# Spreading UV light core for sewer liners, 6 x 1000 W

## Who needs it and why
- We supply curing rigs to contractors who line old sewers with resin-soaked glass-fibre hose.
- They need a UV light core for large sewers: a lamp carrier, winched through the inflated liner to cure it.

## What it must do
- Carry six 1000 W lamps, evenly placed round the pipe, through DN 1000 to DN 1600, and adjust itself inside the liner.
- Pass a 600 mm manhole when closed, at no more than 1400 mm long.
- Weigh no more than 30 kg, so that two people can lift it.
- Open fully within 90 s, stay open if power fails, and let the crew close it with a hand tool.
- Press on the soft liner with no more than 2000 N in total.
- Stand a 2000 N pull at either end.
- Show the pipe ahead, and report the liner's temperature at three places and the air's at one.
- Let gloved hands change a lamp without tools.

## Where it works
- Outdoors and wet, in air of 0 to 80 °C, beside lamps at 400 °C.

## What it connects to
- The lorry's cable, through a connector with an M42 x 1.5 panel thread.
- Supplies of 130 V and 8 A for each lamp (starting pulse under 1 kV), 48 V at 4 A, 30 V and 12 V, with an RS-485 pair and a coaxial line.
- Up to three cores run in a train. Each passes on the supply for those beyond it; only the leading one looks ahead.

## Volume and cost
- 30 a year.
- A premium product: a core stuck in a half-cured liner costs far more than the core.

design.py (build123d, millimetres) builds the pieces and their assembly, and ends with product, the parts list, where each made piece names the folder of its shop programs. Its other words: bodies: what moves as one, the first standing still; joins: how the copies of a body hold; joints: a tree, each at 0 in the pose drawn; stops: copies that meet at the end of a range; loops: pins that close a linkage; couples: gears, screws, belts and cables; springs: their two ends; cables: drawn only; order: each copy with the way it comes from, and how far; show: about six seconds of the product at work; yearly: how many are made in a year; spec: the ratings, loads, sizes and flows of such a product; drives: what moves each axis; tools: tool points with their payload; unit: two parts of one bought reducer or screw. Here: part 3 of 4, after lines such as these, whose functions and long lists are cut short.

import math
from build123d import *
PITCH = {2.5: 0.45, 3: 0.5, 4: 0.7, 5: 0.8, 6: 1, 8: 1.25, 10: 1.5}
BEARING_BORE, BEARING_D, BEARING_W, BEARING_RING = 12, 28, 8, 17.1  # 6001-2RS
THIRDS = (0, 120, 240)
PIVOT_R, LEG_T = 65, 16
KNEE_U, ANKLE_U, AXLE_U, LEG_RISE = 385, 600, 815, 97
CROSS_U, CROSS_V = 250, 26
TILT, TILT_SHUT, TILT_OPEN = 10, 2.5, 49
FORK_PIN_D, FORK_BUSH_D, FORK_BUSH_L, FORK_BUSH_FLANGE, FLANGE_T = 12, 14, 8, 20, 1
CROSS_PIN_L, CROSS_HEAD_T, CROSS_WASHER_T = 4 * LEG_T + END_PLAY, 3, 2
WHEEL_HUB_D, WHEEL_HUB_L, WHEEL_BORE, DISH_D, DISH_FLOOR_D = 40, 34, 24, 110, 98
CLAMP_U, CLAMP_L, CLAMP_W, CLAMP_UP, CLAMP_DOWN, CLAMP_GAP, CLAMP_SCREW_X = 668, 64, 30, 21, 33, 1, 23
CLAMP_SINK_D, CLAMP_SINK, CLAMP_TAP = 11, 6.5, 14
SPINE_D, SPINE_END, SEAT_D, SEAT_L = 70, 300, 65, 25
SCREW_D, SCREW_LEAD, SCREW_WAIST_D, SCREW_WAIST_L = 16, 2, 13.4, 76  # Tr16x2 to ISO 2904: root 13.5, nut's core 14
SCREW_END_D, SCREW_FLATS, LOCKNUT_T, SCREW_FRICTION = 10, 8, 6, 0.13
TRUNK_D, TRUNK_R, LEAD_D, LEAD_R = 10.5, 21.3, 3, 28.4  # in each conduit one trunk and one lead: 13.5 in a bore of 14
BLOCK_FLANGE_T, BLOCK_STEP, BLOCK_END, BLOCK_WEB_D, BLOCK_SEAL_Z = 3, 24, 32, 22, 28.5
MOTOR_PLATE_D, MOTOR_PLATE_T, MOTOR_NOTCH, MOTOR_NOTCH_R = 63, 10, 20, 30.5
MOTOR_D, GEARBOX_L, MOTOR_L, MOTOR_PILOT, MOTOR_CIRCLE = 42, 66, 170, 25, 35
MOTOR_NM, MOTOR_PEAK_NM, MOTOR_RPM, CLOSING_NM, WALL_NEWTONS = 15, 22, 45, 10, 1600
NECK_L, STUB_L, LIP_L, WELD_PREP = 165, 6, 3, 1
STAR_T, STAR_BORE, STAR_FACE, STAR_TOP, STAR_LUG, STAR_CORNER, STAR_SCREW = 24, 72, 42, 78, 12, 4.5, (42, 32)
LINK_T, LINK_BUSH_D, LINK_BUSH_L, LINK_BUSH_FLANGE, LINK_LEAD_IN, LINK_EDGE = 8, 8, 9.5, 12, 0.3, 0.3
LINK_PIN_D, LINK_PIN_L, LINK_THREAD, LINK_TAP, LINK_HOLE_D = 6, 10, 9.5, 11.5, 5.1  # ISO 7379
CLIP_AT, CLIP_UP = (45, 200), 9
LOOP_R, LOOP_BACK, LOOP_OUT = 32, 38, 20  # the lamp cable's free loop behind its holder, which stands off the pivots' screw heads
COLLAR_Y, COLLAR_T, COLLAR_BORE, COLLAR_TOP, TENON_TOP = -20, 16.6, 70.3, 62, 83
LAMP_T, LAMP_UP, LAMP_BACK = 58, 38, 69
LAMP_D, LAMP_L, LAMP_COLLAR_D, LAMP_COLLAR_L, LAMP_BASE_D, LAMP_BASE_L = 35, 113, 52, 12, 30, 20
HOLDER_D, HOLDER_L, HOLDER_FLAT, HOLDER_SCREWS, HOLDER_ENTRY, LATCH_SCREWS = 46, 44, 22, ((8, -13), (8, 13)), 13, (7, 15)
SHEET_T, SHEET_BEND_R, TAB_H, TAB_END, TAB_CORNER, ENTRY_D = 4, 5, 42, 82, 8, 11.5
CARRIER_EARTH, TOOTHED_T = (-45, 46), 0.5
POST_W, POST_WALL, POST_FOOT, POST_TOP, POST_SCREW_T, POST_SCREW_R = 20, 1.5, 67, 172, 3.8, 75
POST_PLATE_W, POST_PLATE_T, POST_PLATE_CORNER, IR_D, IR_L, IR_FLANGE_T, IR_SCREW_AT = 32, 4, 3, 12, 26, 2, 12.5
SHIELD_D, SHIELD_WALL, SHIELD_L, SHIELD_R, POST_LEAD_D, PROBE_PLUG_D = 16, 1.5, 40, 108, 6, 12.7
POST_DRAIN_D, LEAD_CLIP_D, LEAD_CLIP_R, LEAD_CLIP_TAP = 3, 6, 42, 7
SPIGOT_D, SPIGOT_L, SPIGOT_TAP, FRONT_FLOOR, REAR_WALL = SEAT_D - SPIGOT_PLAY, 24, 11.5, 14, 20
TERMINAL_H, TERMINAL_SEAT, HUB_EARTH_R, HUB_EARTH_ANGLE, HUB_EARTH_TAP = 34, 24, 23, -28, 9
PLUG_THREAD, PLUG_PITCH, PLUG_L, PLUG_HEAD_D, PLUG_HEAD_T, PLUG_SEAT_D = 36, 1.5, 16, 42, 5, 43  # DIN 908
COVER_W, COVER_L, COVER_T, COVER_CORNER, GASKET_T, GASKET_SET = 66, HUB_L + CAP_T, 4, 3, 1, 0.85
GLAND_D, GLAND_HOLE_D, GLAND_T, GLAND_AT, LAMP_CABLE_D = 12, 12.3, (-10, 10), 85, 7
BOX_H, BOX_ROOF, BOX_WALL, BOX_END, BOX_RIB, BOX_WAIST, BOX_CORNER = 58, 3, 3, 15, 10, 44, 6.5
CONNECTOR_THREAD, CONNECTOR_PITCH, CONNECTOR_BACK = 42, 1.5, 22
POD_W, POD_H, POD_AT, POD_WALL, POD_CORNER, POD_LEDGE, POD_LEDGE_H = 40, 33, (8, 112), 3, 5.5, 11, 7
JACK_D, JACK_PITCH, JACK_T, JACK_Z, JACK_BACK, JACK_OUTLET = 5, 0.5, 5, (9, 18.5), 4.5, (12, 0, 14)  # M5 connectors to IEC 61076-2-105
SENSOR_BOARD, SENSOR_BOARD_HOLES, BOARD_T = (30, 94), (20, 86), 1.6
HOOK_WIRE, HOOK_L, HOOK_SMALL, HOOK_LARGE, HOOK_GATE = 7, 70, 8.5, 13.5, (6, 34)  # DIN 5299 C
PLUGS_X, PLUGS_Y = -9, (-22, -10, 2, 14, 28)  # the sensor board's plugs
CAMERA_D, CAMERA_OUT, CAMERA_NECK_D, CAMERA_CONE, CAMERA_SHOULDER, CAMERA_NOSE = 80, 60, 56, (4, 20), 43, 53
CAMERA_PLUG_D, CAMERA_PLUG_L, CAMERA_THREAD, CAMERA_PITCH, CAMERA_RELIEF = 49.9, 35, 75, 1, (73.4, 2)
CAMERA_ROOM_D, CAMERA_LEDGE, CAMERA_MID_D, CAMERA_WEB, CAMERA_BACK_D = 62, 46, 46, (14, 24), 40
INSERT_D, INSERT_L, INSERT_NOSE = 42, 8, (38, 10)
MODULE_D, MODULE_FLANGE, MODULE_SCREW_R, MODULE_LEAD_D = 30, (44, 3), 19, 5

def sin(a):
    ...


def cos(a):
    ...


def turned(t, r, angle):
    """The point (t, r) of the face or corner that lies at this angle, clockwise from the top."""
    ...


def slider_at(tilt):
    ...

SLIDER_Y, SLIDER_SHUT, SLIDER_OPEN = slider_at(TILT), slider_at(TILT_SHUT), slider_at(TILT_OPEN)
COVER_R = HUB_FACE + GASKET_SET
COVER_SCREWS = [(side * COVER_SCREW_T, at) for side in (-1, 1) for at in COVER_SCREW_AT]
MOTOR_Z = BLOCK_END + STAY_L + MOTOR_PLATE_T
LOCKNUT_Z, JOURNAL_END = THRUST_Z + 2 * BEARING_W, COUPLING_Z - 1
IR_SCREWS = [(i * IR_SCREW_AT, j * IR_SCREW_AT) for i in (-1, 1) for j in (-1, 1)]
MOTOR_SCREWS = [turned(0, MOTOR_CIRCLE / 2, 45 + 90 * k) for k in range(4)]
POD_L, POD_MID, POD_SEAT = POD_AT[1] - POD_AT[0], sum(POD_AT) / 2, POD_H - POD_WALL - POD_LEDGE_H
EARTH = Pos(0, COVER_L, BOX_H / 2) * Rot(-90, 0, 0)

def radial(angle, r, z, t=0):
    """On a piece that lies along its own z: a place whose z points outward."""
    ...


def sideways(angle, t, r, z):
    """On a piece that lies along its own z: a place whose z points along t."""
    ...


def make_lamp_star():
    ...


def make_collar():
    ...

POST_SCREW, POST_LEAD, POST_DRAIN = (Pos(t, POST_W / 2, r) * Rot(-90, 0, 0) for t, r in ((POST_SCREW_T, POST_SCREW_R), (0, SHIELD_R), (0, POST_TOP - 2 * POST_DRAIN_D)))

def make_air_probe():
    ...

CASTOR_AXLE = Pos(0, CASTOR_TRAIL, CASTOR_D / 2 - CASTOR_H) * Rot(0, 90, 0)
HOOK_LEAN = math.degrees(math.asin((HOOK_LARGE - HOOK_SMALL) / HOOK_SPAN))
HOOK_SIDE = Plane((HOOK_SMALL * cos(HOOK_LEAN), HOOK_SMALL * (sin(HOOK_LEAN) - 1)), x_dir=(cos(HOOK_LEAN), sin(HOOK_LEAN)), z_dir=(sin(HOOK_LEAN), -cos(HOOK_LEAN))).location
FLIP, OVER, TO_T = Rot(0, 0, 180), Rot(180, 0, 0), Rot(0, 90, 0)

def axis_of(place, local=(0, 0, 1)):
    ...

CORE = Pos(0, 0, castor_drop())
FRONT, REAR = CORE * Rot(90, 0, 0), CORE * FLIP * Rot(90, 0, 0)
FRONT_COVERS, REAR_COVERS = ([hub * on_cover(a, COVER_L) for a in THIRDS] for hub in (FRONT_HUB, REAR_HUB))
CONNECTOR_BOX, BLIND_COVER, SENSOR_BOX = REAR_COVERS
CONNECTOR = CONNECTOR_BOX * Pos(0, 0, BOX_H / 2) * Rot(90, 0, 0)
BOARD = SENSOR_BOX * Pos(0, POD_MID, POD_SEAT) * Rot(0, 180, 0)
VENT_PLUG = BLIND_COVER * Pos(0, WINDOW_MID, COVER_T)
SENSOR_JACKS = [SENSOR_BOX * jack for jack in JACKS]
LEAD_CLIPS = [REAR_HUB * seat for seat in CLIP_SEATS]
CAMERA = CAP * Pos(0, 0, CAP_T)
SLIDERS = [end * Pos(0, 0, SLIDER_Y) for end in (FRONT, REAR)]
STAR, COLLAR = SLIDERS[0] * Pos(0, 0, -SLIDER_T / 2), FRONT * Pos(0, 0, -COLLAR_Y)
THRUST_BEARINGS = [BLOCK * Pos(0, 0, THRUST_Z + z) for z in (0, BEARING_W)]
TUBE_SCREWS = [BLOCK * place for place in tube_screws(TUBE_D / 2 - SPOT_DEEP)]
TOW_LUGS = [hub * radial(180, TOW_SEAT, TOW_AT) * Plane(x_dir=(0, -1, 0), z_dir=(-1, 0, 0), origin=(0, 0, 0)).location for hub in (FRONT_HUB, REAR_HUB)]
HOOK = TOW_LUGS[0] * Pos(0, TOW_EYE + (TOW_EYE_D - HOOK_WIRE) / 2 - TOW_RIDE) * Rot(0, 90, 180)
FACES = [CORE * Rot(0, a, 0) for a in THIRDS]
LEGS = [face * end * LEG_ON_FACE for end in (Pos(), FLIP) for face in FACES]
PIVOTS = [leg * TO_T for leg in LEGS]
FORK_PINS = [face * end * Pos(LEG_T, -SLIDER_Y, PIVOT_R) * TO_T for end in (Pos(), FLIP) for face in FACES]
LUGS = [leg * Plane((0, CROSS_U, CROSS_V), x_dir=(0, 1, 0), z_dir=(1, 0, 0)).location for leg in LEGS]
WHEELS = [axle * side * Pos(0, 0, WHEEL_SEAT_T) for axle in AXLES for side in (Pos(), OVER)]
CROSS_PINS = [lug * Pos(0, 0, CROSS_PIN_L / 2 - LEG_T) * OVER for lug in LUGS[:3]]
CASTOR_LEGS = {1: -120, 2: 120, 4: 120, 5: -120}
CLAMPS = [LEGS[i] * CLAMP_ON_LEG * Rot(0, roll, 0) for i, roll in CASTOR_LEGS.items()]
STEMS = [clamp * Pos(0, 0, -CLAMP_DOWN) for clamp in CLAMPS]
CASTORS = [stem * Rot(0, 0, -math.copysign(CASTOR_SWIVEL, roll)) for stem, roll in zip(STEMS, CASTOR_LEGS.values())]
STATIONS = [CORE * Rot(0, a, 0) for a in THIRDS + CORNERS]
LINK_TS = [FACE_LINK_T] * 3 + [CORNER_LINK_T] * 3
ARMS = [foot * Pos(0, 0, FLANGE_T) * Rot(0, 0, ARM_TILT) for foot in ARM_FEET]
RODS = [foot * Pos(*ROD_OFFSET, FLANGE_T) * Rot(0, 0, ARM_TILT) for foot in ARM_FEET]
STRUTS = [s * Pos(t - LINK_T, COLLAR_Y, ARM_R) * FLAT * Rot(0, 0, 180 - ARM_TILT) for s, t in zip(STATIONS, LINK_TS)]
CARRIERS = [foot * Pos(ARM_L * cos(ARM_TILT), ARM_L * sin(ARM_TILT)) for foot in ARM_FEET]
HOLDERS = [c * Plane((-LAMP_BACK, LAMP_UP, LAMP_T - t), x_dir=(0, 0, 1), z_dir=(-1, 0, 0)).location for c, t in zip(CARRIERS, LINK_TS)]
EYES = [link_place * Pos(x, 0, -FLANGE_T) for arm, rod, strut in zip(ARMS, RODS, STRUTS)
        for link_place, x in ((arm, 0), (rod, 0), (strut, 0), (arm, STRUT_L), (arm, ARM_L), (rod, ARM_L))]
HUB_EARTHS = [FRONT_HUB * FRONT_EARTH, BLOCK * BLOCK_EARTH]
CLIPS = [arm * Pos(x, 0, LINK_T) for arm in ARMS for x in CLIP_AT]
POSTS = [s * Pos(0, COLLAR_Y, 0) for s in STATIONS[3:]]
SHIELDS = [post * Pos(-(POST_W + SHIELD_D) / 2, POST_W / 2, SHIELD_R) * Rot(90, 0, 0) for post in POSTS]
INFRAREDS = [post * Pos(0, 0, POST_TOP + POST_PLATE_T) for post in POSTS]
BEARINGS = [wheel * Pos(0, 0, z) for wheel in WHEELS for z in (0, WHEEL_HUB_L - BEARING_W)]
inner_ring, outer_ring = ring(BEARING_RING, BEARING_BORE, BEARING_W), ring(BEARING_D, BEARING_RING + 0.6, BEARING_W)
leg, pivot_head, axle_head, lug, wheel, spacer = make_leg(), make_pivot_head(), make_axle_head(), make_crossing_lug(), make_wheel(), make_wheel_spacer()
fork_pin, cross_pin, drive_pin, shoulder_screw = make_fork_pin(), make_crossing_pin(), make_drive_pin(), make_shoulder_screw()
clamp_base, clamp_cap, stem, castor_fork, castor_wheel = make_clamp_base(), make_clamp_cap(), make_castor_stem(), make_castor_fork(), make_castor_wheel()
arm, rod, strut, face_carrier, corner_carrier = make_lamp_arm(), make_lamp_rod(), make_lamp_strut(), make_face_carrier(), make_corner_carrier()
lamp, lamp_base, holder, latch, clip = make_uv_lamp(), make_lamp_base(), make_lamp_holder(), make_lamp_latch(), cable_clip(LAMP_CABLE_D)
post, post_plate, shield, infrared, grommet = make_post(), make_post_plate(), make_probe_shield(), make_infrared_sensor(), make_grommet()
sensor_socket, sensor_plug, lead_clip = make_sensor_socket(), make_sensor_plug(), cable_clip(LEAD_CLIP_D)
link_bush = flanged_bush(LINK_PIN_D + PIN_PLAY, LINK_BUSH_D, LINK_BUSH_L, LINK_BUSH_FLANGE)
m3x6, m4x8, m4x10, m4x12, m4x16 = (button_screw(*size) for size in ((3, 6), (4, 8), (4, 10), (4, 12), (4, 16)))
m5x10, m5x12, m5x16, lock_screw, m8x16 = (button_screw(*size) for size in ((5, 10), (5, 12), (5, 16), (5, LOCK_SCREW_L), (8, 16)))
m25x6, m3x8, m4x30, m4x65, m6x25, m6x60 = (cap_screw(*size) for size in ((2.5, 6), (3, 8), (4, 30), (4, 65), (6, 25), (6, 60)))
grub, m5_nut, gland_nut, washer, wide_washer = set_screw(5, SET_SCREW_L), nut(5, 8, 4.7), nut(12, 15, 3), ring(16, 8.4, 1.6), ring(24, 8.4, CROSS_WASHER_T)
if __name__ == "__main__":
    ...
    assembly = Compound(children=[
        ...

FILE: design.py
        *[place * Pos(0, 0, CROSS_PIN_L) * wide_washer for place in CROSS_PINS],  # Crossing washer
        *[place * Pos(0, 0, CROSS_PIN_L + CROSS_WASHER_T) * m8x16 for place in CROSS_PINS],  # Crossing screw, thread lock
        *[place * wheel for place in WHEELS],  # Wheel
        *[place * inner_ring for place in BEARINGS],  # Bearing inner ring
        *[place * outer_ring for place in BEARINGS],  # Bearing outer ring
        *[place * Pos(0, 0, BEARING_W) * spacer for place in WHEELS],  # Wheel spacer
        *[place * Pos(0, 0, WHEEL_HUB_L) * washer for place in WHEELS],  # Axle washer
        *[place * Pos(0, 0, WHEEL_HUB_L + 1.6) * m8x16 for place in WHEELS],  # Axle screw, thread lock
        *[place * clamp_base for place in CLAMPS],  # Clamp base
        *[place * clamp_cap for place in CLAMPS],  # Clamp cap
        *[place * Pos(side * CLAMP_SCREW_X, 0, CLAMP_UP - CLAMP_SINK) * m6x25 for place in CLAMPS for side in (-1, 1)],  # Clamp screw
        *[place * stem for place in STEMS],  # Castor stem
        *[place * castor_fork for place in CASTORS],  # Castor fork
        *[place * CASTOR_AXLE * castor_wheel for place in CASTORS],  # Castor wheel

        STAR * make_lamp_star(),  # Lamp star-1
        *[STAR * Pos(*turned(*STAR_SCREW, a), -STAR_T) * OVER * m4x30 for a in THIRDS],  # Star screw, thread lock
        COLLAR * make_collar(),  # Collar-1
        *[COLLAR * radial(a, STAR_FACE, 0) * m5x10 for a in THIRDS],  # Collar screw, thread lock
        *[place * arm for place in ARMS],  # Lamp arm
        *[place * rod for place in RODS],  # Lamp rod
        *[place * strut for place in STRUTS],  # Lamp strut
        *[place * Pos(0, 0, FLANGE_T) * OVER * link_bush for place in EYES],  # Link bush
        *[place * shoulder_screw for place in EYES],  # Shoulder screw, thread lock
        *[EYES[6 * i + j] * Pos(0, 0, -SHEET_T) * OVER * m5_nut for i in range(6) for j in (4, 5)],  # Link nut
        *[place * face_carrier for place in CARRIERS[:3]],  # Face carrier
        *[place * corner_carrier for place in CARRIERS[3:]],  # Corner carrier
        *[place * holder for place in HOLDERS],  # Lamp holder
        *[place * Pos(t, r, -SHEET_T) * OVER * m4x10 for place in HOLDERS for t, r in HOLDER_SCREWS],  # Holder screw
        *[place * Pos(0, 0, HOLDER_L) * lamp_base for place in HOLDERS],  # Lamp base
        *[place * Pos(0, 0, HOLDER_L + LAMP_COLLAR_L - 3) * lamp for place in HOLDERS],  # UV lamp
        *[place * latch for place in HOLDERS],  # Lamp latch
        *[place * sideways(0, HOLDER_FLAT + 1.5, 0, z) * m3x6 for place in HOLDERS for z in LATCH_SCREWS],  # Latch screw
        *[place * clip for place in CLIPS],  # Cable clip
        *[place * lead_clip for place in LEAD_CLIPS],  # Lead clip
        *[place * Pos(0, 0, 1) * m3x6 for place in CLIPS + LEAD_CLIPS],  # Clip screw
        *[place * post for place in POSTS],  # Post
        *[place * Pos(0, 0, POST_TOP) * post_plate for place in POSTS],  # Post plate
        *[place * shield for place in SHIELDS],  # Probe shield
        *[place * POST_SCREW * m4x8 for place in POSTS],  # Post screw
        *[place * infrared for place in INFRAREDS],  # Infrared sensor
        *[place * Pos(x, y, IR_FLANGE_T) * m3x8 for place in INFRAREDS for x, y in IR_SCREWS],  # Sensor screw, thread lock
        *[place * POST_LEAD * grommet for place in POSTS],  # Lead grommet
        SHIELDS[0] * make_air_probe(),  # Air temperature probe-1
    ])


# The product

ALU, SHEET_ALU, STEEL, TURNED = "aluminium 6061-T6", "aluminium 5052-H32", "stainless steel 304", "stainless steel 303"
SILVER, STAINLESS = "anodised aluminium", "stainless steel"
SCREW_SET = "lead screw set Tr16x2, right- and left-hand, stainless 1.4021 tempered to 500 MPa yield, with two flanged bronze nuts"
GEARMOTOR = ("brushless planetary gearmotor 48 V 150 W, 156:1, 15 N m at 45 rpm, 22 N m peak, sealed, with built-in controller, RS-485, "
             "multi-turn absolute encoder and a winding hexagon behind a 0.09 N m slip clutch")
THRUST_BEARING = "angular-contact ball bearing 7001-2RS, 12 x 28 x 8, stainless, one of a back-to-back pair"
CASTOR = "swivel castor 65 mm, stainless, M10 stem, polyamide wheel, 60 kg"
UV_LAMP = "UV discharge lamp 1000 W 130 V, starting pulse under 1 kV, twin quartz envelope, ceramic plug-in base"
CONNECTOR_NAME = "stainless circular connector M42 x 1.5, 38 power contacts size 16 (13 A, 500 V), earth, 6 signal contacts and coax"


def made(name, material, finish):
    return {name: {"folder": name.lower().replace(" ", "_"), "material": material, "finish": finish}}


def standard(size, *names):
    return {name: {"bought": size, "material": STEEL, "finish": STAINLESS} for name in names}


def bought(name, what, material, finish, grams, **more):
    return {name: {"bought": what, "material": material, "finish": finish, "grams": grams, **more}}


def thread(male, d, start, end, pitch=None):
    return {"male": male, "d": d, "pitch": pitch or PITCH[d], "from": list(start), "to": list(end)}


def stud(d, start, end, pitch=None):
    return [thread(True, d, (0, 0, start), (0, 0, end), pitch)]


def copies(name, *numbers):
    """Names of copies, counted from 0."""
    return [f"{name}-{k + 1}" for k in numbers]


def share(name, k, each):
    """The k-th set of so many copies."""
    return copies(name, *range(k * each, (k + 1) * each))


def xyz(v):
    return [round(c, 4) + 0 for c in v]


def put(names, place=None, travel=0, way=(0, 0, 1)):
    step = {"put": [names] if isinstance(names, str) else names}
    return step | {"from": xyz(axis_of(place, way)), "travel": travel} if place else step


def group(name, *steps):
    return {"group": name, "steps": list(steps)}


def hinge(name, on, moves, place, **more):
    return {"name": name, "type": "hinge", "on": on, "moves": moves, "at": xyz(place.position), "axis": xyz(axis_of(place)), **more}


def loop(a, b, place):
    return {"between": [a, b], "at": xyz(place.position), "axis": xyz(axis_of(place))}


def bearing(k):
    return copies("Bearing inner ring", k) + copies("Bearing outer ring", k)


pieces = {}

for entry in (
    *(made(name, ALU, SILVER) for name in (
        "Spine", "Front hub", "Bearing block", "Motor tube", "Rear hub", "Front cap", "Connector box", "Sensor box", "Nut carrier", "Motor plate",
        "Inner screw tube", "Outer screw tube", "Slider", "Lamp star", "Collar", "Clamp base", "Clamp cap", "Camera body", "Camera bezel")),
    *(made(name, SHEET_ALU, SILVER) for name in ("Gland cover", "Blind cover", "Face carrier", "Corner carrier")),
    *(made(name, ALU, SILVER) for name in ("Lamp arm", "Lamp rod", "Lamp strut", "Leg", "Pivot head", "Axle head", "Crossing lug")),
    *(made(name, STEEL, STAINLESS) for name in ("Tow lug", "Post", "Post plate", "Probe shield", "Conduit")),
    *(made(name, TURNED, STAINLESS) for name in ("Fork pin", "Crossing pin", "Wheel spacer", "Seal sleeve")),
    *(made(name, "rubber FKM", "black rubber") for name in ("Cover gasket", "Rear gasket", "Window gasket")),
    made("Wheel", "PA6", "#ecd9a0 plastic"), made("Sensor board", "FR4", "green"), made("LED ring board", "FR4", "white"),
    standard("ISO4762 M2.5x6", "Ring board screw"), standard("ISO4762 M3x8", "Module screw", "Sensor screw, thread lock"),
    standard("ISO7380 M3x6", "Board screw", "Latch screw", "Clip screw"), standard("ISO7380 M4x8", "Post screw", "Hub earth screw"),
    standard("ISO7380 M4x10", "Holder screw", "Earth stud"), standard("ISO7380 M4x12", "Cover screw, thread lock"), standard("ISO4032 M4", "Earth nut"),
    standard("ISO7380 M4x16", "Motor screw, thread lock"), standard("ISO4762 M4x30", "Terminal screw", "Star screw, thread lock"),
    standard("ISO4762 M4x65", "Box screw, thread lock"),
    standard("ISO7380 M5x10", "Collar screw, thread lock"), standard("ISO7380 M5x12", "Spine screw, thread lock", "Motor tube screw, thread lock"),
    standard("ISO7380 M5x16", "Nut screw, thread lock"), standard("ISO7380 M5x20", "Camera lock screw"),
    standard("ISO4026 M5x12", "Fork set screw, thread lock"), standard("ISO4032 M5", "Link nut"),
    standard("ISO4762 M6x25", "Clamp screw", "Tow screw, thread lock"), standard("ISO4762 M6x60", "Motor plate screw, thread lock"),
    standard("ISO7380 M8x16", "Axle screw, thread lock", "Crossing screw, thread lock"), standard("ISO7089 M8", "Axle washer"),
    standard("ISO4035 M12x1", "Bearing locknut, thread lock"),
    standard("BEARING 6001", "Bearing inner ring", "Bearing outer ring"),  # hardened stainless, with balls and two seals that aren't drawn
    standard("BEARING 6901", "Front bearing inner ring", "Front bearing outer ring"),
    bought("Thrust bearing inner ring", THRUST_BEARING, "stainless steel 420", STAINLESS, 7),
    bought("Thrust bearing outer ring", THRUST_BEARING, "stainless steel 420", STAINLESS, 15),
    {name: {"bought": f"ORING {size}", "material": "rubber FKM", "finish": "black rubber"} for name, size in (
        ("Cap O-ring", "58x2"), ("Camera O-ring", "46x2"), ("Block O-ring", "62x1.5"), ("Conduit O-ring", "15x1.5"), ("Sleeve O-ring", "12x1.5"))},
    bought("Shaft seal", "radial lip seal DIN 3760 A 17 x 26 x 7, stainless spring", "rubber FKM", "black rubber", 4),
    bought("Screw cover spring", "telescopic spiral spring cover, bore 19, 27.5 outside, 20 to 150 long, 175 free", "stainless spring steel 301", STAINLESS, 25),
    bought("Motor spacer", "spacer sleeve 6.2 x 10 x 40", STEEL, STAINLESS, 15),
    bought("Earth toothed washer", "toothed lock washer DIN 6798 A 4.3", "stainless spring steel 301", STAINLESS, 0.2),
    bought("Earth stud seal", "bonded seal 4.5 x 7 x 1, stainless with FKM lip", STEEL, STAINLESS, 0.2),
    bought("Lead grommet", "strain-relief grommet for 3 mm, 6 mm hole, 1.5 mm wall", "silicone", "black rubber", 0.2),
    bought("Drive pin", "pull dowel ISO 8735 10 m6 x 24, hardened, M6 inside", "stainless steel 420", STAINLESS, 12),
    bought("Crossing washer", "washer DIN 9021 8.4 x 24 x 2", STEEL, STAINLESS, 6),
    bought("Circlip", "two-turn spiral retaining ring without lugs, 2.4 x 1.14, for the DIN 472 groove of a 28 mm bore", "stainless spring steel 301", STAINLESS, 2, flexible=True),
    # Shoulder screws and link nuts get thread lock and 1.2 N m, which puts 150 MPa under the shoulder; a bush has 0.25 to 1 of end play.
    bought("Shoulder screw, thread lock", "shoulder screw ISO 7379 6 x 10, M5", STEEL, STAINLESS, 6, threads=stud(5, 0, -LINK_THREAD)),
    bought("Guide strip", "guide strip 9.5 x 1.5, carbon-filled PTFE, 200 C, cut 222 long from the roll", "PTFE", "black plastic", 7, flexible=True),
    bought("Pivot bush", "dry flanged bush 12 x 14 x 8, PTFE-lined bronze", "phosphor bronze", "bronze", 4),
    bought("Crossing bush", "dry flanged bush 16 x 18 x 12, PTFE-lined bronze", "phosphor bronze", "bronze", 7),
    bought("Link bush", "dry flanged bush 6 x 8 x 9.5, PTFE-lined bronze", "phosphor bronze", "bronze", 2.3),
    bought("Lead screw", SCREW_SET, "stainless steel 420", STAINLESS, 850, threads=stud(BEARING_BORE, SPINE_END + LOCKNUT_Z - 1, SPINE_END + JOURNAL_END, 1)),
    bought("Right-hand nut", SCREW_SET, "phosphor bronze", "bronze", 190), bought("Left-hand nut", SCREW_SET, "phosphor bronze", "bronze", 200),
    bought("Shaft coupling", "all-metal Oldham coupling 30 x 34, clamping hubs, bores 10 and 12 with two flats, 30 N m, 150 C", STEEL, STAINLESS, 150),
    bought("Gearmotor", GEARMOTOR, STEEL, "black paint", 1050, threads=[thread(False, 4, (x, y, 0), (x, y, 9)) for x, y in MOTOR_SCREWS]),
    bought("Gearmotor shaft", GEARMOTOR, STEEL, STAINLESS, 45),
    # Sensor sockets, castor stems and the connector go in with a locking thread sealant.
    # Glands, vent, access plug, sockets and connector come with sealing rings, and the inserts with keys, that aren't drawn
    bought("Sensor socket", "keyed panel socket M5 x 0.5, 4 poles, IP67, with wires and a JST PH plug", STEEL, STAINLESS, 2, threads=stud(JACK_D, 0, -JACK_BACK, JACK_PITCH) + stud(JACK_D, 2, 6, JACK_PITCH)),
    bought("Sensor plug", "keyed angled plug M5 x 0.5, 4 poles, IP67, wired once its lead is threaded", STEEL, STAINLESS, 4, threads=[thread(False, JACK_D, (0, 0, 2.5), (0, 0, 6), JACK_PITCH)]),
    bought("Vent plug", "membrane vent M12 x 1.5, IP68, stainless", STEEL, STAINLESS, 14, threads=stud(GLAND_D, 0, -8, 1.5)),
    bought("Cable gland", "cable gland M12 x 1.5 for 7 mm, stainless", STEEL, STAINLESS, 13, threads=stud(GLAND_D, 0, -8, 1.5)),
    bought("Gland nut", "gland locknut M12 x 1.5", STEEL, STAINLESS, 2, threads=[thread(False, GLAND_D, (0, 0, 0), (0, 0, 3), 1.5)]),
    bought("Access plug", "screw plug DIN 908 M36 x 1.5 with bonded seal", ALU, SILVER, 54, threads=stud(PLUG_THREAD, 0, -PLUG_L, PLUG_PITCH)),
    bought("Cable connector", CONNECTOR_NAME, STEEL, STAINLESS, 160, threads=stud(CONNECTOR_THREAD, 0, -BOX_END, CONNECTOR_PITCH)),
    bought("Connector contacts", CONNECTOR_NAME, "PPS-GF40", "black plastic", 30),
    bought("Lamp terminal block", "ceramic terminal block, 12 ways and earth, 16 A 750 V", "ceramic", "white plastic", 45),
    bought("Front socket", "keyed socket insert 50 mm for camera or jumper cable, 26 power contacts size 16 (13 A, 500 V), earth, 6 signal contacts and coax", "PPS-GF40", "black plastic", 35),
    bought("Camera plug", "keyed plug insert 42 mm, 4 contacts and coax", "PPS-GF40", "black plastic", 30),
    bought("Camera module", "colour camera module 12 V 1.5 W with wide-angle lens", ALU, "dark grey paint", 60),
    bought("Camera window", "borosilicate sight glass 71 x 3 with UV filter", "glass", "clear", 27),
    bought("UV lamp", UV_LAMP, "glass", "clear", 65), bought("Lamp base", UV_LAMP, "ceramic", "#e6e2e4 plastic", 65),
    bought("Lamp holder", "ceramic lamp holder 16 A, 5 kV pulse, with screw terminals and cord grip", "ceramic", "#cfcac6 plastic", 120,
           threads=[thread(False, 4, (t, r, 0), (t, r, 10)) for t, r in HOLDER_SCREWS] + [thread(False, 3, (HOLDER_FLAT, 0, z), (HOLDER_FLAT - 6, 0, z)) for z in LATCH_SCREWS]),
    bought("Lamp latch", "toggle latch 55 mm with wire bail", STEEL, STAINLESS, 14),
    bought("Cable clip", "P-clip 7 mm", STEEL, STAINLESS, 2), bought("Lead clip", "P-clip 6 mm with silicone cushion", STEEL, STAINLESS, 2),
    bought("Infrared sensor", "infrared temperature sensor 12 mm with 32 mm flange, 12 V, 0 to 5 V out, braided PTFE lead", STEEL, STAINLESS, 35),
    bought("Air temperature probe", "Pt1000 air temperature probe in a ceramic plug", "ceramic", "dark grey plastic", 6),
    bought("Castor stem", CASTOR, STEEL, STAINLESS, 55, threads=stud(10, 0, 15)), bought("Castor fork", CASTOR, STEEL, STAINLESS, 95),
    bought("Castor wheel", CASTOR, "PA6", "white plastic", 65),
    *(bought(name, "snap hook DIN 5299 C 70 x 7", "stainless steel 316", STAINLESS, grams) for name, grams in (("Snap hook", 38), ("Snap hook gate", 6))),
    bought("Coupling chain", "long-link chain DIN 763 5 mm with screw link", "stainless steel 316", STAINLESS, 180),
):
    pieces.update(entry)
pieces["Camera body"]["threads"] = stud(CAMERA_THREAD, CAMERA_SHOULDER + CAMERA_RELIEF[1], CAMERA_NOSE, CAMERA_PITCH)
pieces["Camera bezel"]["threads"] = [thread(False, CAMERA_THREAD, (0, 0, CAMERA_SHOULDER), (0, 0, CAMERA_NOSE), CAMERA_PITCH)]

SHOULDER = "Shoulder screw, thread lock"
SLIDER_BODIES, NUTS, TUBES = ("front slider", "rear slider"), ("Right-hand nut-1", "Left-hand nut-1"), ("Inner screw tube-1", "Outer screw tube-1")
LEG_BODIES = [f"{end} leg {k + 1}" for end in ("rear", "front") for k in range(3)]
bodies = {"frame": ["Spine-1"],
          "lead screw": ["Lead screw-1", "Bearing locknut, thread lock-1", "Shaft coupling-1", "Gearmotor shaft-1", "Seal sleeve-1", "Sleeve O-ring-1",
                         "Front bearing inner ring-1", *share("Thrust bearing inner ring", 0, 2)]}
joints = [
    {"name": "spread", "type": "slide", "on": "frame", "moves": "front slider", "at": xyz(SLIDERS[0].position), "axis": [0, 1, 0],
     "range": [round(SLIDER_Y - SLIDER_SHUT, 2), round(SLIDER_Y - SLIDER_OPEN, 2)]},
    {"name": "rear slide", "type": "slide", "on": "frame", "moves": "rear slider", "at": xyz(SLIDERS[1].position), "axis": [0, 1, 0]},
    hinge("lead screw", "frame", "lead screw", THRUST_BEARINGS[1]),
]
# Bushes, and the front bearing on its k5 journal, are drawn at nominal size; their oversize as sold makes the press
joins, loops = [], []

for k, body in enumerate(SLIDER_BODIES):
    bodies[body] = [NUTS[k], TUBES[k], *(name for piece, each in (("Slider", 1), ("Nut carrier", 1), ("Nut screw, thread lock", 3), ("Guide strip", 2), ("Drive pin", 3),
                                                                  ("Fork pin", 3), ("Fork set screw, thread lock", 3)) for name in share(piece, k, each))]
    joins += [[name, f"Slider-{k + 1}", "press"] for name in share("Drive pin", k, 3)]  # the pivot heads over them keep them in
    joins.append([TUBES[k], NUTS[k], "glue"])  # bedded in silicone; tubes and spring covers keep the screw's grease in and the sewer out
bodies["front slider"] += ["Lamp star-1", *share("Star screw, thread lock", 0, 3)]

for k, body in enumerate(LEG_BODIES):
    bodies[body] = [name for piece, each in (("Leg", 1), ("Pivot head", 1), ("Axle head", 1), ("Crossing lug", 1), ("Pivot bush", 2), ("Crossing bush", 2),
                                             ("Bearing inner ring", 4), ("Wheel spacer", 2), ("Axle washer", 2), ("Axle screw, thread lock", 2)) for name in share(piece, k, each)]
    joints.append(hinge(f"{body} pivot", SLIDER_BODIES[k // 3], body, PIVOTS[k]))
    joins += [[f"{piece}-{k + 1}", f"Leg-{k + 1}", "weld"] for piece in ("Pivot head", "Axle head", "Crossing lug")]  # TIG fillets, then hardened to T6 before the bores are finished
    joins += [[name, f"{piece}-{k + 1}", "press"] for bush, piece in (("Pivot bush", "Pivot head"), ("Crossing bush", "Crossing lug")) for name in share(bush, k, 2)]
for k in range(3):  # a crossing pin floats in the bushes of both legs, and is listed with the rear one
    bodies[LEG_BODIES[k]] += [f"{piece}-{k + 1}" for piece in ("Crossing pin", "Crossing washer", "Crossing screw, thread lock")]
    loops.append(loop(LEG_BODIES[k], LEG_BODIES[k + 3], LUGS[k] * Pos(0, 0, -LEG_T)))

for k, place in enumerate(WHEELS):
    bodies[f"wheel {k + 1}"] = [f"Wheel-{k + 1}", *share("Bearing outer ring", k, 2)]
    joints.append(hinge(f"wheel {k + 1}", LEG_BODIES[k // 2], f"wheel {k + 1}", place * Pos(0, 0, WHEEL_HUB_L / 2)))
    joins += [[name, f"Wheel-{k + 1}", "press"] for name in share("Bearing outer ring", k, 2)]

for k, leg_number in enumerate(CASTOR_LEGS):
    on = LEG_BODIES[leg_number]
    bodies[on] += [f"Clamp base-{k + 1}", f"Clamp cap-{k + 1}", f"Castor stem-{k + 1}", *share("Clamp screw", k, 2)]
    bodies[f"castor {k + 1}"], bodies[f"castor wheel {k + 1}"] = [f"Castor fork-{k + 1}"], [f"Castor wheel-{k + 1}"]
    joints += [hinge(f"castor {k + 1}", on, f"castor {k + 1}", CASTORS[k] * Pos(0, 0, -10)),
               hinge(f"castor wheel {k + 1}", f"castor {k + 1}", f"castor wheel {k + 1}", CASTORS[k] * CASTOR_AXLE)]
    joins += [[f"Clamp {half}-{k + 1}", f"Leg-{leg_number + 1}", "clamp"] for half in ("base", "cap")]

CARRIER_NAMES = share("Face carrier", 0, 3) + share("Corner carrier", 0, 3)
for k in range(6):
    arm_body, rod_body, strut_body, carrier_body = (f"lamp {part} {k + 1}" for part in ("arm", "rod", "strut", "carrier"))
    bush, pin, nuts, eye = share("Link bush", k, 6), share(SHOULDER, k, 6), share("Link nut", k, 2), EYES[6 * k:6 * k + 6]
    bodies["front slider"] += pin[:2]
    bodies[arm_body] = [f"Lamp arm-{k + 1}", bush[0], bush[3], bush[4], *share("Cable clip", k, 2), *share("Clip screw", k, 2)]
    bodies[rod_body] = [f"Lamp rod-{k + 1}", bush[1], bush[5]]
    bodies[strut_body] = [f"Lamp strut-{k + 1}", bush[2], pin[3]]
    bodies[carrier_body] = [CARRIER_NAMES[k], *pin[4:], *nuts, *share("Holder screw", k, 2), *share("Latch screw", k, 2),
                            *(f"{piece}-{k + 1}" for piece in ("Lamp holder", "Lamp base", "UV lamp", "Lamp latch", "Earth stud", "Earth toothed washer", "Earth nut"))]
    joints += [hinge(arm_body, "front slider", arm_body, eye[0]), hinge(rod_body, "front slider", rod_body, eye[1]),
               hinge(strut_body, "frame", strut_body, eye[2]), hinge(carrier_body, arm_body, carrier_body, eye[4])]
    loops += [loop(arm_body, strut_body, eye[3]), loop(rod_body, carrier_body, eye[5])]
    joins += [[name, f"Lamp {part}-{k + 1}", "press"] for name, part in zip(bush, ("arm", "rod", "strut", "arm", "arm", "rod"))]

joins += [[f"{piece}-{k}", f"Post-{k}", "weld"] for k in (1, 2, 3) for piece in ("Post plate", "Probe shield")]  # TIG fillets
joins += [[name, "Bearing block-1", "glue"] for name in share("Conduit", 0, 3)]  # epoxy, tight all round
joins += [["Motor tube-1", "Rear hub-1", "weld"],  # a tight TIG butt seam, backed by the hub's lip
          ["Front bearing inner ring-1", "Lead screw-1", "press"], ["Shaft seal-1", "Bearing block-1", "press"],
          ["Air temperature probe-1", "Probe shield-1", "glue"],  # the probe is bedded in silicone
          ["Camera plug-1", "Camera body-1", "glue"], ["Front socket-1", "Front cap-1", "glue"],  # potted against their shoulders
          ["Snap hook-1", "Tow lug-1", "linked"], ["Coupling chain-1", "Tow lug-2", "linked"]]  # both swing freely, and are drawn at rest on the frame

# Order of assembly: what is welded or pressed is built aside first.
BACK = (0, 0, -1)
order = []
for k, place in enumerate(WHEELS):
    order.append(group(f"wheel {k + 1}", put(f"Wheel-{k + 1}"), put(bearing(2 * k), place, 20, BACK),
                       put(f"Wheel spacer-{k + 1}", place, 50), put(bearing(2 * k + 1), place, 30)))
for k, place in enumerate(LEGS):
    steps = [put(f"Leg-{k + 1}"), put(f"Pivot head-{k + 1}", place, 40, (0, -1, 0)), put(f"Axle head-{k + 1}", place, 40, (0, 1, 0)), put(f"Crossing lug-{k + 1}", place, 40)]
    for j, way in enumerate(((0, 0, 1), BACK)):
        steps += [put(copies("Pivot bush", 2 * k + j), PIVOTS[k], 20, way), put(copies("Crossing bush", 2 * k + j), LUGS[k], 25, way)]
    order.append(group(LEG_BODIES[k], *steps))
for k, place in enumerate(POSTS):
    order.append(group(f"post {k + 1}", put(f"Post-{k + 1}"), put(f"Post plate-{k + 1}", place, 20), put(f"Probe shield-{k + 1}", place, 20, (-1, 0, 0)),
                       put(f"Lead grommet-{k + 1}", place * POST_LEAD, 10), put(f"Infrared sensor-{k + 1}", place, 40), put(share("Sensor screw, thread lock", k, 4), place, 20),
                       *[put("Air temperature probe-1", SHIELDS[k], 45, BACK)] * (k == 0)))
for k in range(6):
    bush = share("Link bush", k, 6)
    order += [
        group(f"arm {k + 1}", put(f"Lamp arm-{k + 1}"), put([bush[0], bush[3], bush[4]], ARMS[k], 15, BACK),
              put(share("Cable clip", k, 2), ARMS[k], 15), put(share("Clip screw", k, 2), ARMS[k], 20)),
        group(f"rod {k + 1}", put(f"Lamp rod-{k + 1}"), put([bush[1], bush[5]], ARMS[k], 15, BACK)),
        group(f"strut {k + 1}", put(f"Lamp strut-{k + 1}"), put(bush[2], ARMS[k], 15, BACK)),
        group(f"carrier {k + 1}", put(CARRIER_NAMES[k]), put(f"Lamp holder-{k + 1}", HOLDERS[k], 20), put(share("Holder screw", k, 2), HOLDERS[k], 20, BACK),
              put(f"Earth stud-{k + 1}", CARRIERS[k], 20, BACK), put(f"Earth toothed washer-{k + 1}", CARRIERS[k], 90), put(f"Earth nut-{k + 1}", CARRIERS[k], 90)),
        group(f"linkage {k + 1}", put(f"@arm {k + 1}"), put(f"@strut {k + 1}", ARMS[k], 20, BACK), put(copies(SHOULDER, 6 * k + 3), ARMS[k], 25),
              put(f"@carrier {k + 1}", CARRIERS[k], 60, (0, 1, 0)), put(f"@rod {k + 1}", ARMS[k], 90),
              put(copies(SHOULDER, 6 * k + 4, 6 * k + 5), ARMS[k], 25), put(share("Link nut", k, 2), ARMS[k], 15, BACK)),
    ]
for k, place in enumerate(SLIDERS):
    steps = [put(f"Slider-{k + 1}"), {"put": share("Guide strip", k, 2), "in_place": "wound"}]  # curled into their grooves
    order.append(group(SLIDER_BODIES[k], *steps, *([put("Lamp star-1", place, 20, BACK), put(share("Star screw, thread lock", 0, 3), place, 40, BACK)] if k == 0 else [])))
    order.append(group(f"nut {k + 1}", put(f"Nut carrier-{k + 1}"), put(NUTS[k], place, 50), put(share("Nut screw, thread lock", k, 3), place, 25), put(TUBES[k], place, 20, BACK)))
for k, place in enumerate(FRONT_COVERS):
    order.append(group(f"gland cover {k + 1}", put(f"Gland cover-{k + 1}"), put(share("Cable gland", k, 2), place, 20), put(share("Gland nut", k, 2), place, 15, BACK)))
order += [
    # The rear nut is run on until the carriers stand alike, to a third of a turn; the conduits then keep both from turning.
    group("screw set", put("Lead screw-1"), put("@nut 1", FRONT, 330), put("@nut 2", REAR, 380), put("Screw cover spring-1", FRONT, 45), put("Screw cover spring-2", REAR, 95),
          put(["Front bearing inner ring-1", "Front bearing outer ring-1"], FRONT, 20)),
    group("motor", put(["Gearmotor-1", "Gearmotor shaft-1"]), put("Motor plate-1", REAR, 40, BACK), put(share("Motor screw, thread lock", 0, 4), REAR, 35, BACK)),
    # The whole drive is built and run in the open, on its bearing block.
    group("drive", put("Bearing block-1"), put(share("Conduit", 0, 3), FRONT, 30), put("Shaft seal-1", FRONT, 35), put("Block O-ring-1", REAR, 15), put("@screw set", FRONT, 680),
          put("Seal sleeve-1", REAR, 65), put("Sleeve O-ring-1", REAR, 50),
          *(put([f"Thrust bearing {side} ring-{k}" for side in ("inner", "outer")], REAR, 45) for k in (1, 2)),
          put("Circlip-1", REAR, 30), put("Bearing locknut, thread lock-1", REAR, 30), put("Earth toothed washer-9", REAR, 10), put("Hub earth screw-2", REAR, 20),
          put("Shaft coupling-1", REAR, 25), put(share("Motor spacer", 0, 3), REAR, 20), put("@motor", REAR, 30), put(share("Motor plate screw, thread lock", 0, 3), REAR, 70)),
    group("front hub", put("Front hub-1"), put(share("Conduit O-ring", 0, 3), FRONT, 35, BACK), put("Earth toothed washer-8", FRONT, 100), put("Hub earth screw-1", FRONT, 110),
          put("Lamp terminal block-1", FRONT, 100), put("Terminal screw-1", FRONT, 105)),
    group("rear housing", put("Rear hub-1"), put("Motor tube-1", REAR, 15, BACK), put("Access plug-1", REAR, 30),
          put(share("Lead clip", 0, 3), REAR, 15, BACK), put(copies("Clip screw", 12, 13, 14), REAR, 20, BACK)),
    group("front cap", put("Front cap-1"), put("Cap O-ring-1", FRONT, 35, BACK), put("Front socket-1", FRONT, 65)),
    group("blind cover", put("Blind cover-1"), put("Vent plug-1", VENT_PLUG, 20), put("Gland nut-7", VENT_PLUG, 15, BACK)),
    group("connector box", put("Connector box-1"), put(["Cable connector-1", "Connector contacts-1"], CONNECTOR, 35),
          put("Earth stud seal-1", CONNECTOR_BOX * EARTH, 10), put("Earth stud-7", CONNECTOR_BOX * EARTH, 20),
          *({"put": [name], "path": [xyz(axis_of(CONNECTOR_BOX, v)) for v in ((0, -12, 0), (0, 0, -BOX_H))]} for name in ("Earth toothed washer-7", "Earth nut-7"))),
    group("sensor box", put("Sensor box-1"), put("Sensor board-1", BOARD, 35), put(share("Board screw", 0, 4), BOARD, 35),
          put(share("Sensor socket", 0, 4), SENSOR_JACKS[0], 15)),
    group("camera", put("Camera body-1"), put("Camera plug-1", CAMERA, 20, BACK), put("Camera O-ring-1", CAMERA, 35, BACK), put("Camera module-1", CAMERA, 55),
          put(share("Module screw", 0, 2), CAMERA, 45), put("LED ring board-1", CAMERA, 20), put(share("Ring board screw", 0, 3), CAMERA, 20),
          put("Window gasket-1", CAMERA, 10), put("Camera window-1", CAMERA, 10), put("Camera bezel-1", CAMERA, 25)),
    put("Spine-1"), put("Collar-1", FRONT, 330), *(put([f"Collar screw, thread lock-{k + 1}"], FACES[k], 30) for k in range(3)),
    put("@front slider", FRONT, 130), put("@rear slider", REAR, 120), put("@drive", REAR, 630),
    *(put(f"Drive pin-{3 * j + k + 1}", end * radial(a, 0, 0), 75) for j, end in enumerate((FRONT, REAR)) for k, a in enumerate(THIRDS)),
    put("@front hub", FRONT, 45),
    *(put(share("Spine screw, thread lock", 3 * j + k, 2), end * radial(a, 0, 0), 25) for j, end in enumerate((FRONT, REAR)) for k, a in enumerate(THIRDS)),
    # The cables are drawn through the conduits now, and their rear ends are led out of the hub's top window as the housing goes on.
    put("@rear housing", REAR, 265), *(put(share("Motor tube screw, thread lock", k, 2), TUBE_SCREWS[2 * k], 25) for k in range(3)), put("@front cap", FRONT, 50),
]
GASKETS = share("Cover gasket", 0, 3) + share("Rear gasket", 0, 3)
for k, (place, lid) in enumerate(zip(FRONT_COVERS + REAR_COVERS, ["@gland cover 1", "@gland cover 2", "@gland cover 3", "@connector box", "@blind cover", "@sensor box"])):
    screws = share("Box screw, thread lock", 0, len(COVER_SCREWS)) if k == 3 else share("Cover screw, thread lock", k - (k > 3), len(COVER_SCREWS))
    order += [put(GASKETS[k], place, 15), put(lid, place, 25), put(screws, place, 75 if k == 3 else 20)]
GATE = HOOK * HOOK_SIDE  # the gate swings inward on its pin against its spring; here it is pushed aside
order.append(group("hook", put(["Snap hook-1", "Snap hook gate-1"]),
                   {"put": ["Tow lug-1"], "turn": {"at": xyz((HOOK * Pos(0, -HOOK_SMALL)).position), "axis": xyz(axis_of(HOOK)), "angle": HOOK_LEAN - 90},
                    "path": [xyz(axis_of(GATE, v)) for v in ((0, 0, sum(HOOK_GATE) / 2), (30, 0, 0))], "aside": {"Snap hook gate-1": xyz(axis_of(GATE, (0, 18, 0)))}}))
for k, place in enumerate(TOW_LUGS):
    order += [put(("@hook", "Tow lug-2")[k], place, 20, (0, 1, 0)), put(share("Tow screw, thread lock", k, 2), place, 30, (0, 1, 0))]


def fit_linkage(k):
    return [put(f"@linkage {k + 1}", STATIONS[k], 200), put(copies(SHOULDER, 6 * k, 6 * k + 1, 6 * k + 2), ARMS[k], 22)]


for k, place in enumerate(CROSS_PINS):
    order += fit_linkage(k + 3)
    order.append(group(f"scissor {k + 1}", put(f"@{LEG_BODIES[k]}"), put(f"@{LEG_BODIES[k + 3]}", place, 60), put(f"Crossing pin-{k + 1}", place, 70, BACK),
                       put(f"Crossing washer-{k + 1}", place, 10), put(f"Crossing screw, thread lock-{k + 1}", place, 20)))
for k in range(3):
    order.append(put(f"@scissor {k + 1}", FACES[k], 200))
    for j in (k, k + 3):
        order += [put(f"Fork pin-{j + 1}", FORK_PINS[j], 80, (0, 0, 1)), put(f"Fork set screw, thread lock-{j + 1}", FORK_PINS[j], 20, (0, -1, 0))]
for k in range(3):
    order += fit_linkage(k)
for k, place in enumerate(POSTS):
    order += [put(f"@post {k + 1}", place, 40), put(f"Post screw-{k + 1}", place, 20, (0, 1, 0))]
order.append(put(share("Sensor plug", 0, 4), SENSOR_JACKS[0], 15))
for k, place in enumerate(CLAMPS):
    order += [put(f"Clamp base-{k + 1}", place, 30, BACK), put(f"Clamp cap-{k + 1}", place, 30), put(share("Clamp screw", k, 2), place, 40),
              put([f"Castor {part}-{k + 1}" for part in ("stem", "fork", "wheel")], place, 25, BACK)]
for k, place in enumerate(WHEELS):
    order += [put(f"@wheel {k + 1}", place, 45), put(f"Axle washer-{k + 1}", place, 25), put(f"Axle screw, thread lock-{k + 1}", place, 35)]
for k, place in enumerate(HOLDERS):  # a latch opens by hand to change its lamp; drawn shut, it is screwed on after the lamp
    order += [put([f"Lamp base-{k + 1}", f"UV lamp-{k + 1}"], place, 25), put(f"Lamp latch-{k + 1}", place, 20, (1, 0, 0)), put(share("Latch screw", k, 2), place, 20, (1, 0, 0))]
order += [put("@camera", FRONT, 55), *(put(f"Camera lock screw-{k + 1}", FACES[k], 25) for k in range(3)),
          {"put": ["Coupling chain-1"], "in_place": "opened"}]  # by its screw link, which is drawn as a plain one


def cable(d, finish, *stretches):
    """Each stretch is a body, a place, and points in that place's coordinates, each with the way in which the cable runs there."""
    return {"d": d, "finish": finish,
            "through": [[body, xyz((place * Pos(point)).position), xyz(axis_of(place, Vector(way).normalized()))] for body, place, points in stretches for point, way in points]}


def around(angle, r, y, twist=0, out=0):
    """A point in the body, and a way aft that twists clockwise and leans outward by these slopes."""
    (t, z), (dt, dz) = turned(0, r, angle), turned(twist, out, angle)
    return (t, y, z), (dt, 1, dz)


def along(angle, r, *ys):
    return [around(angle, r, y) for y in ys]


def winding(r, start, end, steps=4):
    """Round the motor from one (angle, y) to another, on an S that starts and ends straight aft."""
    (a0, y0), (a1, y1), points = start, end, []
    for u in (k / steps for k in range(steps + 1)):
        near = min(u, 1 - u)
        turn = 2 * near ** 2 if u < 0.5 else 1 - 2 * near ** 2
        points.append(around(a0 + (a1 - a0) * turn, r, y0 + (y1 - y0) * u, math.radians(a1 - a0) * r * 4 * near / (y1 - y0)))
    return points


def jog(a, b):
    """From one point to another on two equal arcs that start and end straight aft."""
    a, b = Vector(a), Vector(b)
    chord = (b - a).normalized()
    return [(a, AFT), ((a + b) / 2, chord * 2 * chord.Y - Vector(AFT)), (b, AFT)]


def spot(angle, r, y):
    return around(angle, r, y)[0]


AFT, UP, EARTH_COLOUR = (0, 1, 0), (0, 0, 1), "green-yellow rubber"
GLAND_Y, TERMINAL_Y, SOCKET_Y = GLAND_AT - SPINE_END - COVER_L, -SPINE_END - FRONT_FLOOR - TERMINAL_H, (CAMERA * Pos(0, 0, -CAMERA_PLUG_L - 17)).position.Y
BLOCK_Y, MOTOR_Y, HUB_Y = (SPINE_END + z for z in (BLOCK_END, MOTOR_Z, NECK_L))
BOX_Y, BOX_R = (CONNECTOR * Pos(0, 0, -CONNECTOR_BACK)).position.Y, COVER_R + BOX_H / 2
ROOM_R, ROOM_LEAD_R, BESIDE = 26.5, 30, 15  # trunks and leads in the 11 mm ring round the motor


def holder_loop(entry):
    """Half a turn from under the arm up to the holder. With 210 mm free of the last clip, the cable bends on 4 diameters or more from shut to open."""
    rise = (entry - LOOP_OUT) / 2
    return [((LOOP_R * sin(a) - LOOP_BACK, LAMP_UP - LOOP_R * (1 + cos(a)), LOOP_OUT + rise * (1 - cos(a))), (cos(a), sin(a), rise * sin(a) / LOOP_R))
            for a in range(0, 181, 45)]


def lamp_cable(k):
    t = GLAND_T[k // 3]
    slack = ([((t, GLAND_Y - 4, 84), (0, -0.35, 1)), ((24, -355, 124), (1, 0.2, 0)), ((55, -315, 102), (0.35, 1, -0.65)), ((70, -250, 76), (0.1, 1, -0.2))] if k < 3 else
             [((52, -340, 102), (1, 0.05, 0)), ((98, -310, 50), (0, 0.5, -1)), ((83, -258, 2), (-0.2, 1, -0.3))])
    clip, entry = (CLIP_UP, LINK_T + LAMP_CABLE_D / 2 + 1), LAMP_T + HOLDER_ENTRY - LINK_TS[k]
    return cable(LAMP_CABLE_D, "#7f8c94 rubber",
                 ("frame", FACES[k % 3], [((0.85 * t, GLAND_Y, 11.5), UP), ((t, GLAND_Y, COVER_R - 8), UP), ((t, GLAND_Y, COVER_R + COVER_T + 22), UP)] + slack[:-1]),
                 ("front slider", FACES[k % 3], slack[-1:]),
                 (f"lamp arm {k + 1}", ARMS[k], [((CLIP_AT[0] - 45, clip[0], clip[1] + 5), (1, 0, 0))] + [((x + dx, *clip), (1, 0, 0)) for x in CLIP_AT for dx in (-5, 5)]),
                 (f"lamp carrier {k + 1}", CARRIERS[k], holder_loop(entry) + [((-LAMP_BACK, LAMP_UP, entry), (-1, 0, 0))]))


def carrier_earth(k):
    """The lamp cable's third core, from where its sheath ends to the carrier's stud."""
    entry, (x, y) = LAMP_T + HOLDER_ENTRY - LINK_TS[k], CARRIER_EARTH
    return cable(2.5, EARTH_COLOUR, (f"lamp carrier {k + 1}", CARRIERS[k], [((x - 13, LAMP_UP + 3, entry), (0, 1, 0)), ((x - 9, y + 7, entry - 3), (1, 0.3, -0.7)), ((x, y, 6), (0, -0.4, -1))]))


def hub_earth(k, rest):
    return cable(2.5, EARTH_COLOUR, ("frame", HUB_EARTHS[k], [((0, 0, 2.7), UP)]), ("frame", CORE, rest))


def to_connector(start, t, r):
    """Up through the hub's top window to the contacts that lie at (t, r) in the connector."""
    return jog(start, (t, BOX_Y, BOX_R + r))


def trunk(angle, front, turn, contacts):
    """From the front hub through its conduit and a notch of the motor plate, and round the motor to the top."""
    return cable(TRUNK_D, "#b5532f rubber", ("frame", CORE, front + along(angle, TRUNK_R, -SPINE_END - FRONT_FLOOR, 0)
                                             + jog(spot(angle, TRUNK_R, BLOCK_Y + 6), spot(angle, ROOM_R, MOTOR_Y - MOTOR_PLATE_T - 2))
                                             + winding(ROOM_R, (angle, MOTOR_Y), turn)[:-1] + to_connector(spot(turn[0], ROOM_R, turn[1]), *contacts)))


def lead(angle, side, start_y, turn, contacts):
    """From the front socket, beside the trunk at this angle."""
    beside = angle + side * BESIDE
    return cable(LEAD_D, "black rubber", ("frame", CORE, jog(spot(angle + 35 * side, 19, SOCKET_Y), spot(beside, LEAD_R, GLAND_Y))[:-1]
                                          + jog(spot(beside, LEAD_R, GLAND_Y), spot(angle, LEAD_R, -SPINE_END - FRONT_FLOOR)) + along(angle, LEAD_R, 0)
                                          + jog(spot(angle, LEAD_R, BLOCK_Y), spot(beside, ROOM_LEAD_R, BLOCK_Y + 20))
                                          + winding(ROOM_LEAD_R, (beside, start_y), turn)[:-1] + to_connector(spot(turn[0], ROOM_LEAD_R, turn[1]), *contacts)))


def at_board(plug):
    return "frame", BOARD, [((PLUGS_X, PLUGS_Y[plug], BOARD_T + 6), BACK)]


def through_clip(k, way, lane):
    """Through the clip on corner k of the rear hub, clockwise if way is 1."""
    return "frame", STATIONS[3 + k], [((way * t, HUB_Y - LEAD_CLIP_D / 2 - 1, LEAD_CLIP_R + CLIP_UP + lane), (way, 0, 0)) for t in (-4, 4)]


def sensor_lead(k, start, way, lane, jack, *further):
    """Out of post k, taut to the clip on the same corner of the rear hub, and on to its plug"""
    leave, arrive = Vector(start[-1][0]) + Vector(0, COLLAR_Y + 12, 0), Vector(-16 * way, HUB_Y - 20, LEAD_CLIP_R + CLIP_UP + lane + 1)
    run = (arrive - leave).normalized()
    return cable(LEAD_D, "grey plastic", ("frame", POSTS[k], start), ("frame", STATIONS[3 + k], [(leave + run * 8, run), (arrive, run)]), through_clip(k, way, lane), *further,
                 ("frame", SENSOR_JACKS[jack], [(JACK_OUTLET, (-1, 0, 0))]))


def pigtail(jack, lane, plug):
    """From the back of a sensor socket to its plug on the board."""
    y = POD_MID + PLUGS_Y[plug]
    return cable(2, "white plastic", ("frame", SENSOR_JACKS[jack], [((0, 0, -JACK_BACK), BACK)]),
                 ("frame", SENSOR_BOX, [((lane, at, 5), (0, -1, 0)) for at in (POD_AT[1] - 24, y + 11)]), at_board(plug))


INFRARED = [((0, 0, POST_TOP + POST_PLATE_T - IR_L), BACK), ((0, -2, SHIELD_R + 10), BACK), ((0, POST_W / 2 - 2, SHIELD_R), AFT), ((0, POST_W / 2 + 2, SHIELD_R), AFT)]
PROBE = [((-(POST_W + SHIELD_D) / 2, POST_W / 2 + 2, SHIELD_R), AFT)]
ROUND_THE_TUBE = ("frame", STATIONS[2], [((0, HUB_Y - 5, 42), (-1, 0, 0))])

# Rails, all from the cabinet on the lorry through the rear connector. Its stop button drops the lamp contactors and the motors' 48 V.
# Each rail's fuse, the ballasts and the earth-leakage trip stand in that cabinet
#   Trunks: laced PTFE cores of 1.5 mm2, 1000 V, 2.4 mm thick; fourteen of them pack into 10.4 mm.
#   Lamps: six ballast pairs, 130 V 8 A, by trunk 1 (13 cores with the earth) to the terminal block, then a silicone cable to each holder.
#   Second and third core: twelve pairs more, by trunk 2 (12 cores) and trunk 3 (14 with the motor pair) to the front socket, where their jumper plugs in.
#   Spreading motors: one pair, 48 V, for the motors of all three cores, which run one at a time at 2.6 A, 4 at most; each has its address on the bus.
#     A stroke takes 70 s, of which only the first tenth is hard work; the motor cools through its plate into the bearing block.
#   Signals, six contacts: 12 V and its return, 30 V 60 mA for the LED ring and its return, and the RS-485 pair. Three leads take them
#     and the coaxial line to the front socket. The camera module draws 0.15 A; the sensor board, which reads three infrared sensors and the air probe, 0.1 A.
#   Power contacts: 36 for lamps and 2 for motors at the rear, 24 and 2 at the front; both connectors have an earth contact besides.
#   Earth: 1.5 mm2 from the connector to the stud of its box, to the bearing block's screw and by trunk 1 to the terminal block;
#     from there to the front hub's screw, to the front socket, and by the third core of each lamp cable to the stud on its carrier.
cables = [line(k) for line in (lamp_cable, carrier_earth) for k in range(6)] + [
    hub_earth(0, [((-4, TERMINAL_Y + TERMINAL_H - 12, 14), (0.5, 0, -1))]),
    hub_earth(1, along(60 - BESIDE, ROOM_LEAD_R, MOTOR_Y - 16) + winding(ROOM_LEAD_R, (60 - BESIDE, MOTOR_Y), (13, 480))[:-1]
              + to_connector(spot(13, ROOM_LEAD_R, 480), 9, 13)),
    cable(2.5, EARTH_COLOUR, ("frame", CORE, along(0, 9, SOCKET_Y, TERMINAL_Y))),
    trunk(60, along(60, 19.5, GLAND_Y + 2), (26, 486), (12, 1)),
    trunk(180, jog(spot(180, 16.5, SOCKET_Y), spot(180, TRUNK_R, TERMINAL_Y + 8)), (334, 490), (-12, 1)),
    trunk(300, jog(spot(300, 16.5, SOCKET_Y), spot(300, TRUNK_R, TERMINAL_Y + 8)), (360, 482), (0, 8)),
    lead(60, 1, MOTOR_Y + 75, (35, 526), (10, -10)),  # the bus
    lead(180, -1, MOTOR_Y + 20, (325, 526), (-10, -10)),  # the camera's supplies
    lead(300, -1, MOTOR_Y + 4, (347, 480), (-9, 13)),  # the coaxial line
    sensor_lead(0, PROBE, 1, -1.5, 0), sensor_lead(0, INFRARED, 1, 1.5, 1), sensor_lead(1, INFRARED, -1, 1.5, 3),
    sensor_lead(2, INFRARED, -1, 0, 2, ROUND_THE_TUBE, through_clip(1, -1, -1.5)),
    pigtail(0, 5, 3), pigtail(1, 2, 2), pigtail(3, -2, 1), pigtail(2, -5, 0),
    cable(3.5, "black rubber", ("frame", BOARD, [((PLUGS_X, PLUGS_Y[4], BOARD_T + z), UP) for z in (6, 16)]),
          ("frame", CORE, [around(85, 26, 502, -3, -1.2), around(45, 24, 514, -1.3)] + to_connector(spot(20, 24, 532), 5, -14))),
    cable(6, "black rubber", ("frame", CORE, [((0, 530, MOTOR_D / 2 - 1), UP), ((0, 530, 36), UP), ((0, BOX_Y - 6, BOX_R - 5), AFT), ((0, BOX_Y, BOX_R - 5), AFT)])),
    cable(2.5, EARTH_COLOUR, ("frame", CORE, jog((0, HUB_Y + BOX_WALL + 6, BOX_R), (0, 515, BOX_R + 17)) + [((0, BOX_Y, BOX_R + 17), AFT)])),
    cable(3, "black rubber", ("frame", CAMERA, [((0, 0, INSERT_L - CAMERA_PLUG_L), UP), ((0, 0, CAMERA_WEB[1] - 14), UP)])),
    cable(2.5, "red rubber", ("frame", CAMERA, [((0, 10, INSERT_L - CAMERA_PLUG_L), UP), ((0, MODULE_SCREW_R - 1, 8), UP), ((0, MODULE_SCREW_R, 26), UP), ((0, MODULE_SCREW_R, CAMERA_LEDGE), UP)])),
]

SCREW_HELIX = math.atan(SCREW_LEAD / math.pi / (SCREW_D - SCREW_LEAD / 2))
SCREW_EFFICIENCY = math.tan(SCREW_HELIX) / math.tan(SCREW_HELIX + math.atan(SCREW_FRICTION / cos(15)))  # 0.24: the screw locks itself
NEWTONS_PER_NM = 2 * math.pi * 1000 * SCREW_EFFICIENCY / SCREW_LEAD  # of both nuts together


def lever(tilt):
    """How far the wheels go outward for each millimetre of the sliders."""
    return (AXLE_U * cos(tilt) - LEG_RISE * sin(tilt)) / (CROSS_U * sin(tilt) + CROSS_V * cos(tilt))


# Lifting the core from shut takes 12 kN, or 16 N m, for the first second, and 7.5 kN in DN 1000; the peak is enough up to a friction of 0.2.
# At the peak the screw's drive end bears 219 MPa of shear, and yields at about 290.
THRUST, PEAK_THRUST = (round(torque * NEWTONS_PER_NM, -2) for torque in (MOTOR_NM, MOTOR_PEAK_NM))
SHUT, OPEN = joints[0]["range"]

# The motor's own controller limits its torque by the encoder's position, so that all six wheel pairs together never press
# with more than WALL_NEWTONS: 14 N m in DN 1000, 5 in DN 1600, and under 160 MPa in a leg. Where it meets that limit it has found
# the liner, and takes the wheels back by 20 mm: the legs spring by about 11, and the rest leaves room for folds. It does so with the torque that it pressed with, so the
# screw always comes free. Both ends of travel are taught against the front pins' stops on the bench, and are approached at a creep.
# Lowering the core takes 4 to 8 N m; the limit on all other closing, in the controller and in the hexagon's clutch, keeps a run into
# the stop within the 8 kN that bearings and circlip hold.
THRUST_LIMITS = {"by position": [[round(SLIDER_Y - slider_at(tilt), 1), min(PEAK_THRUST, round(WALL_NEWTONS * lever(tilt), -2))]
                                 for tilt in (TILT_SHUT, 12, 16, 20, 25, 30, 36, 42, TILT_OPEN)],
                 "backing off the wall": "by position",
                 "other closing, at most": round(CLOSING_NM * NEWTONS_PER_NM, -2)}
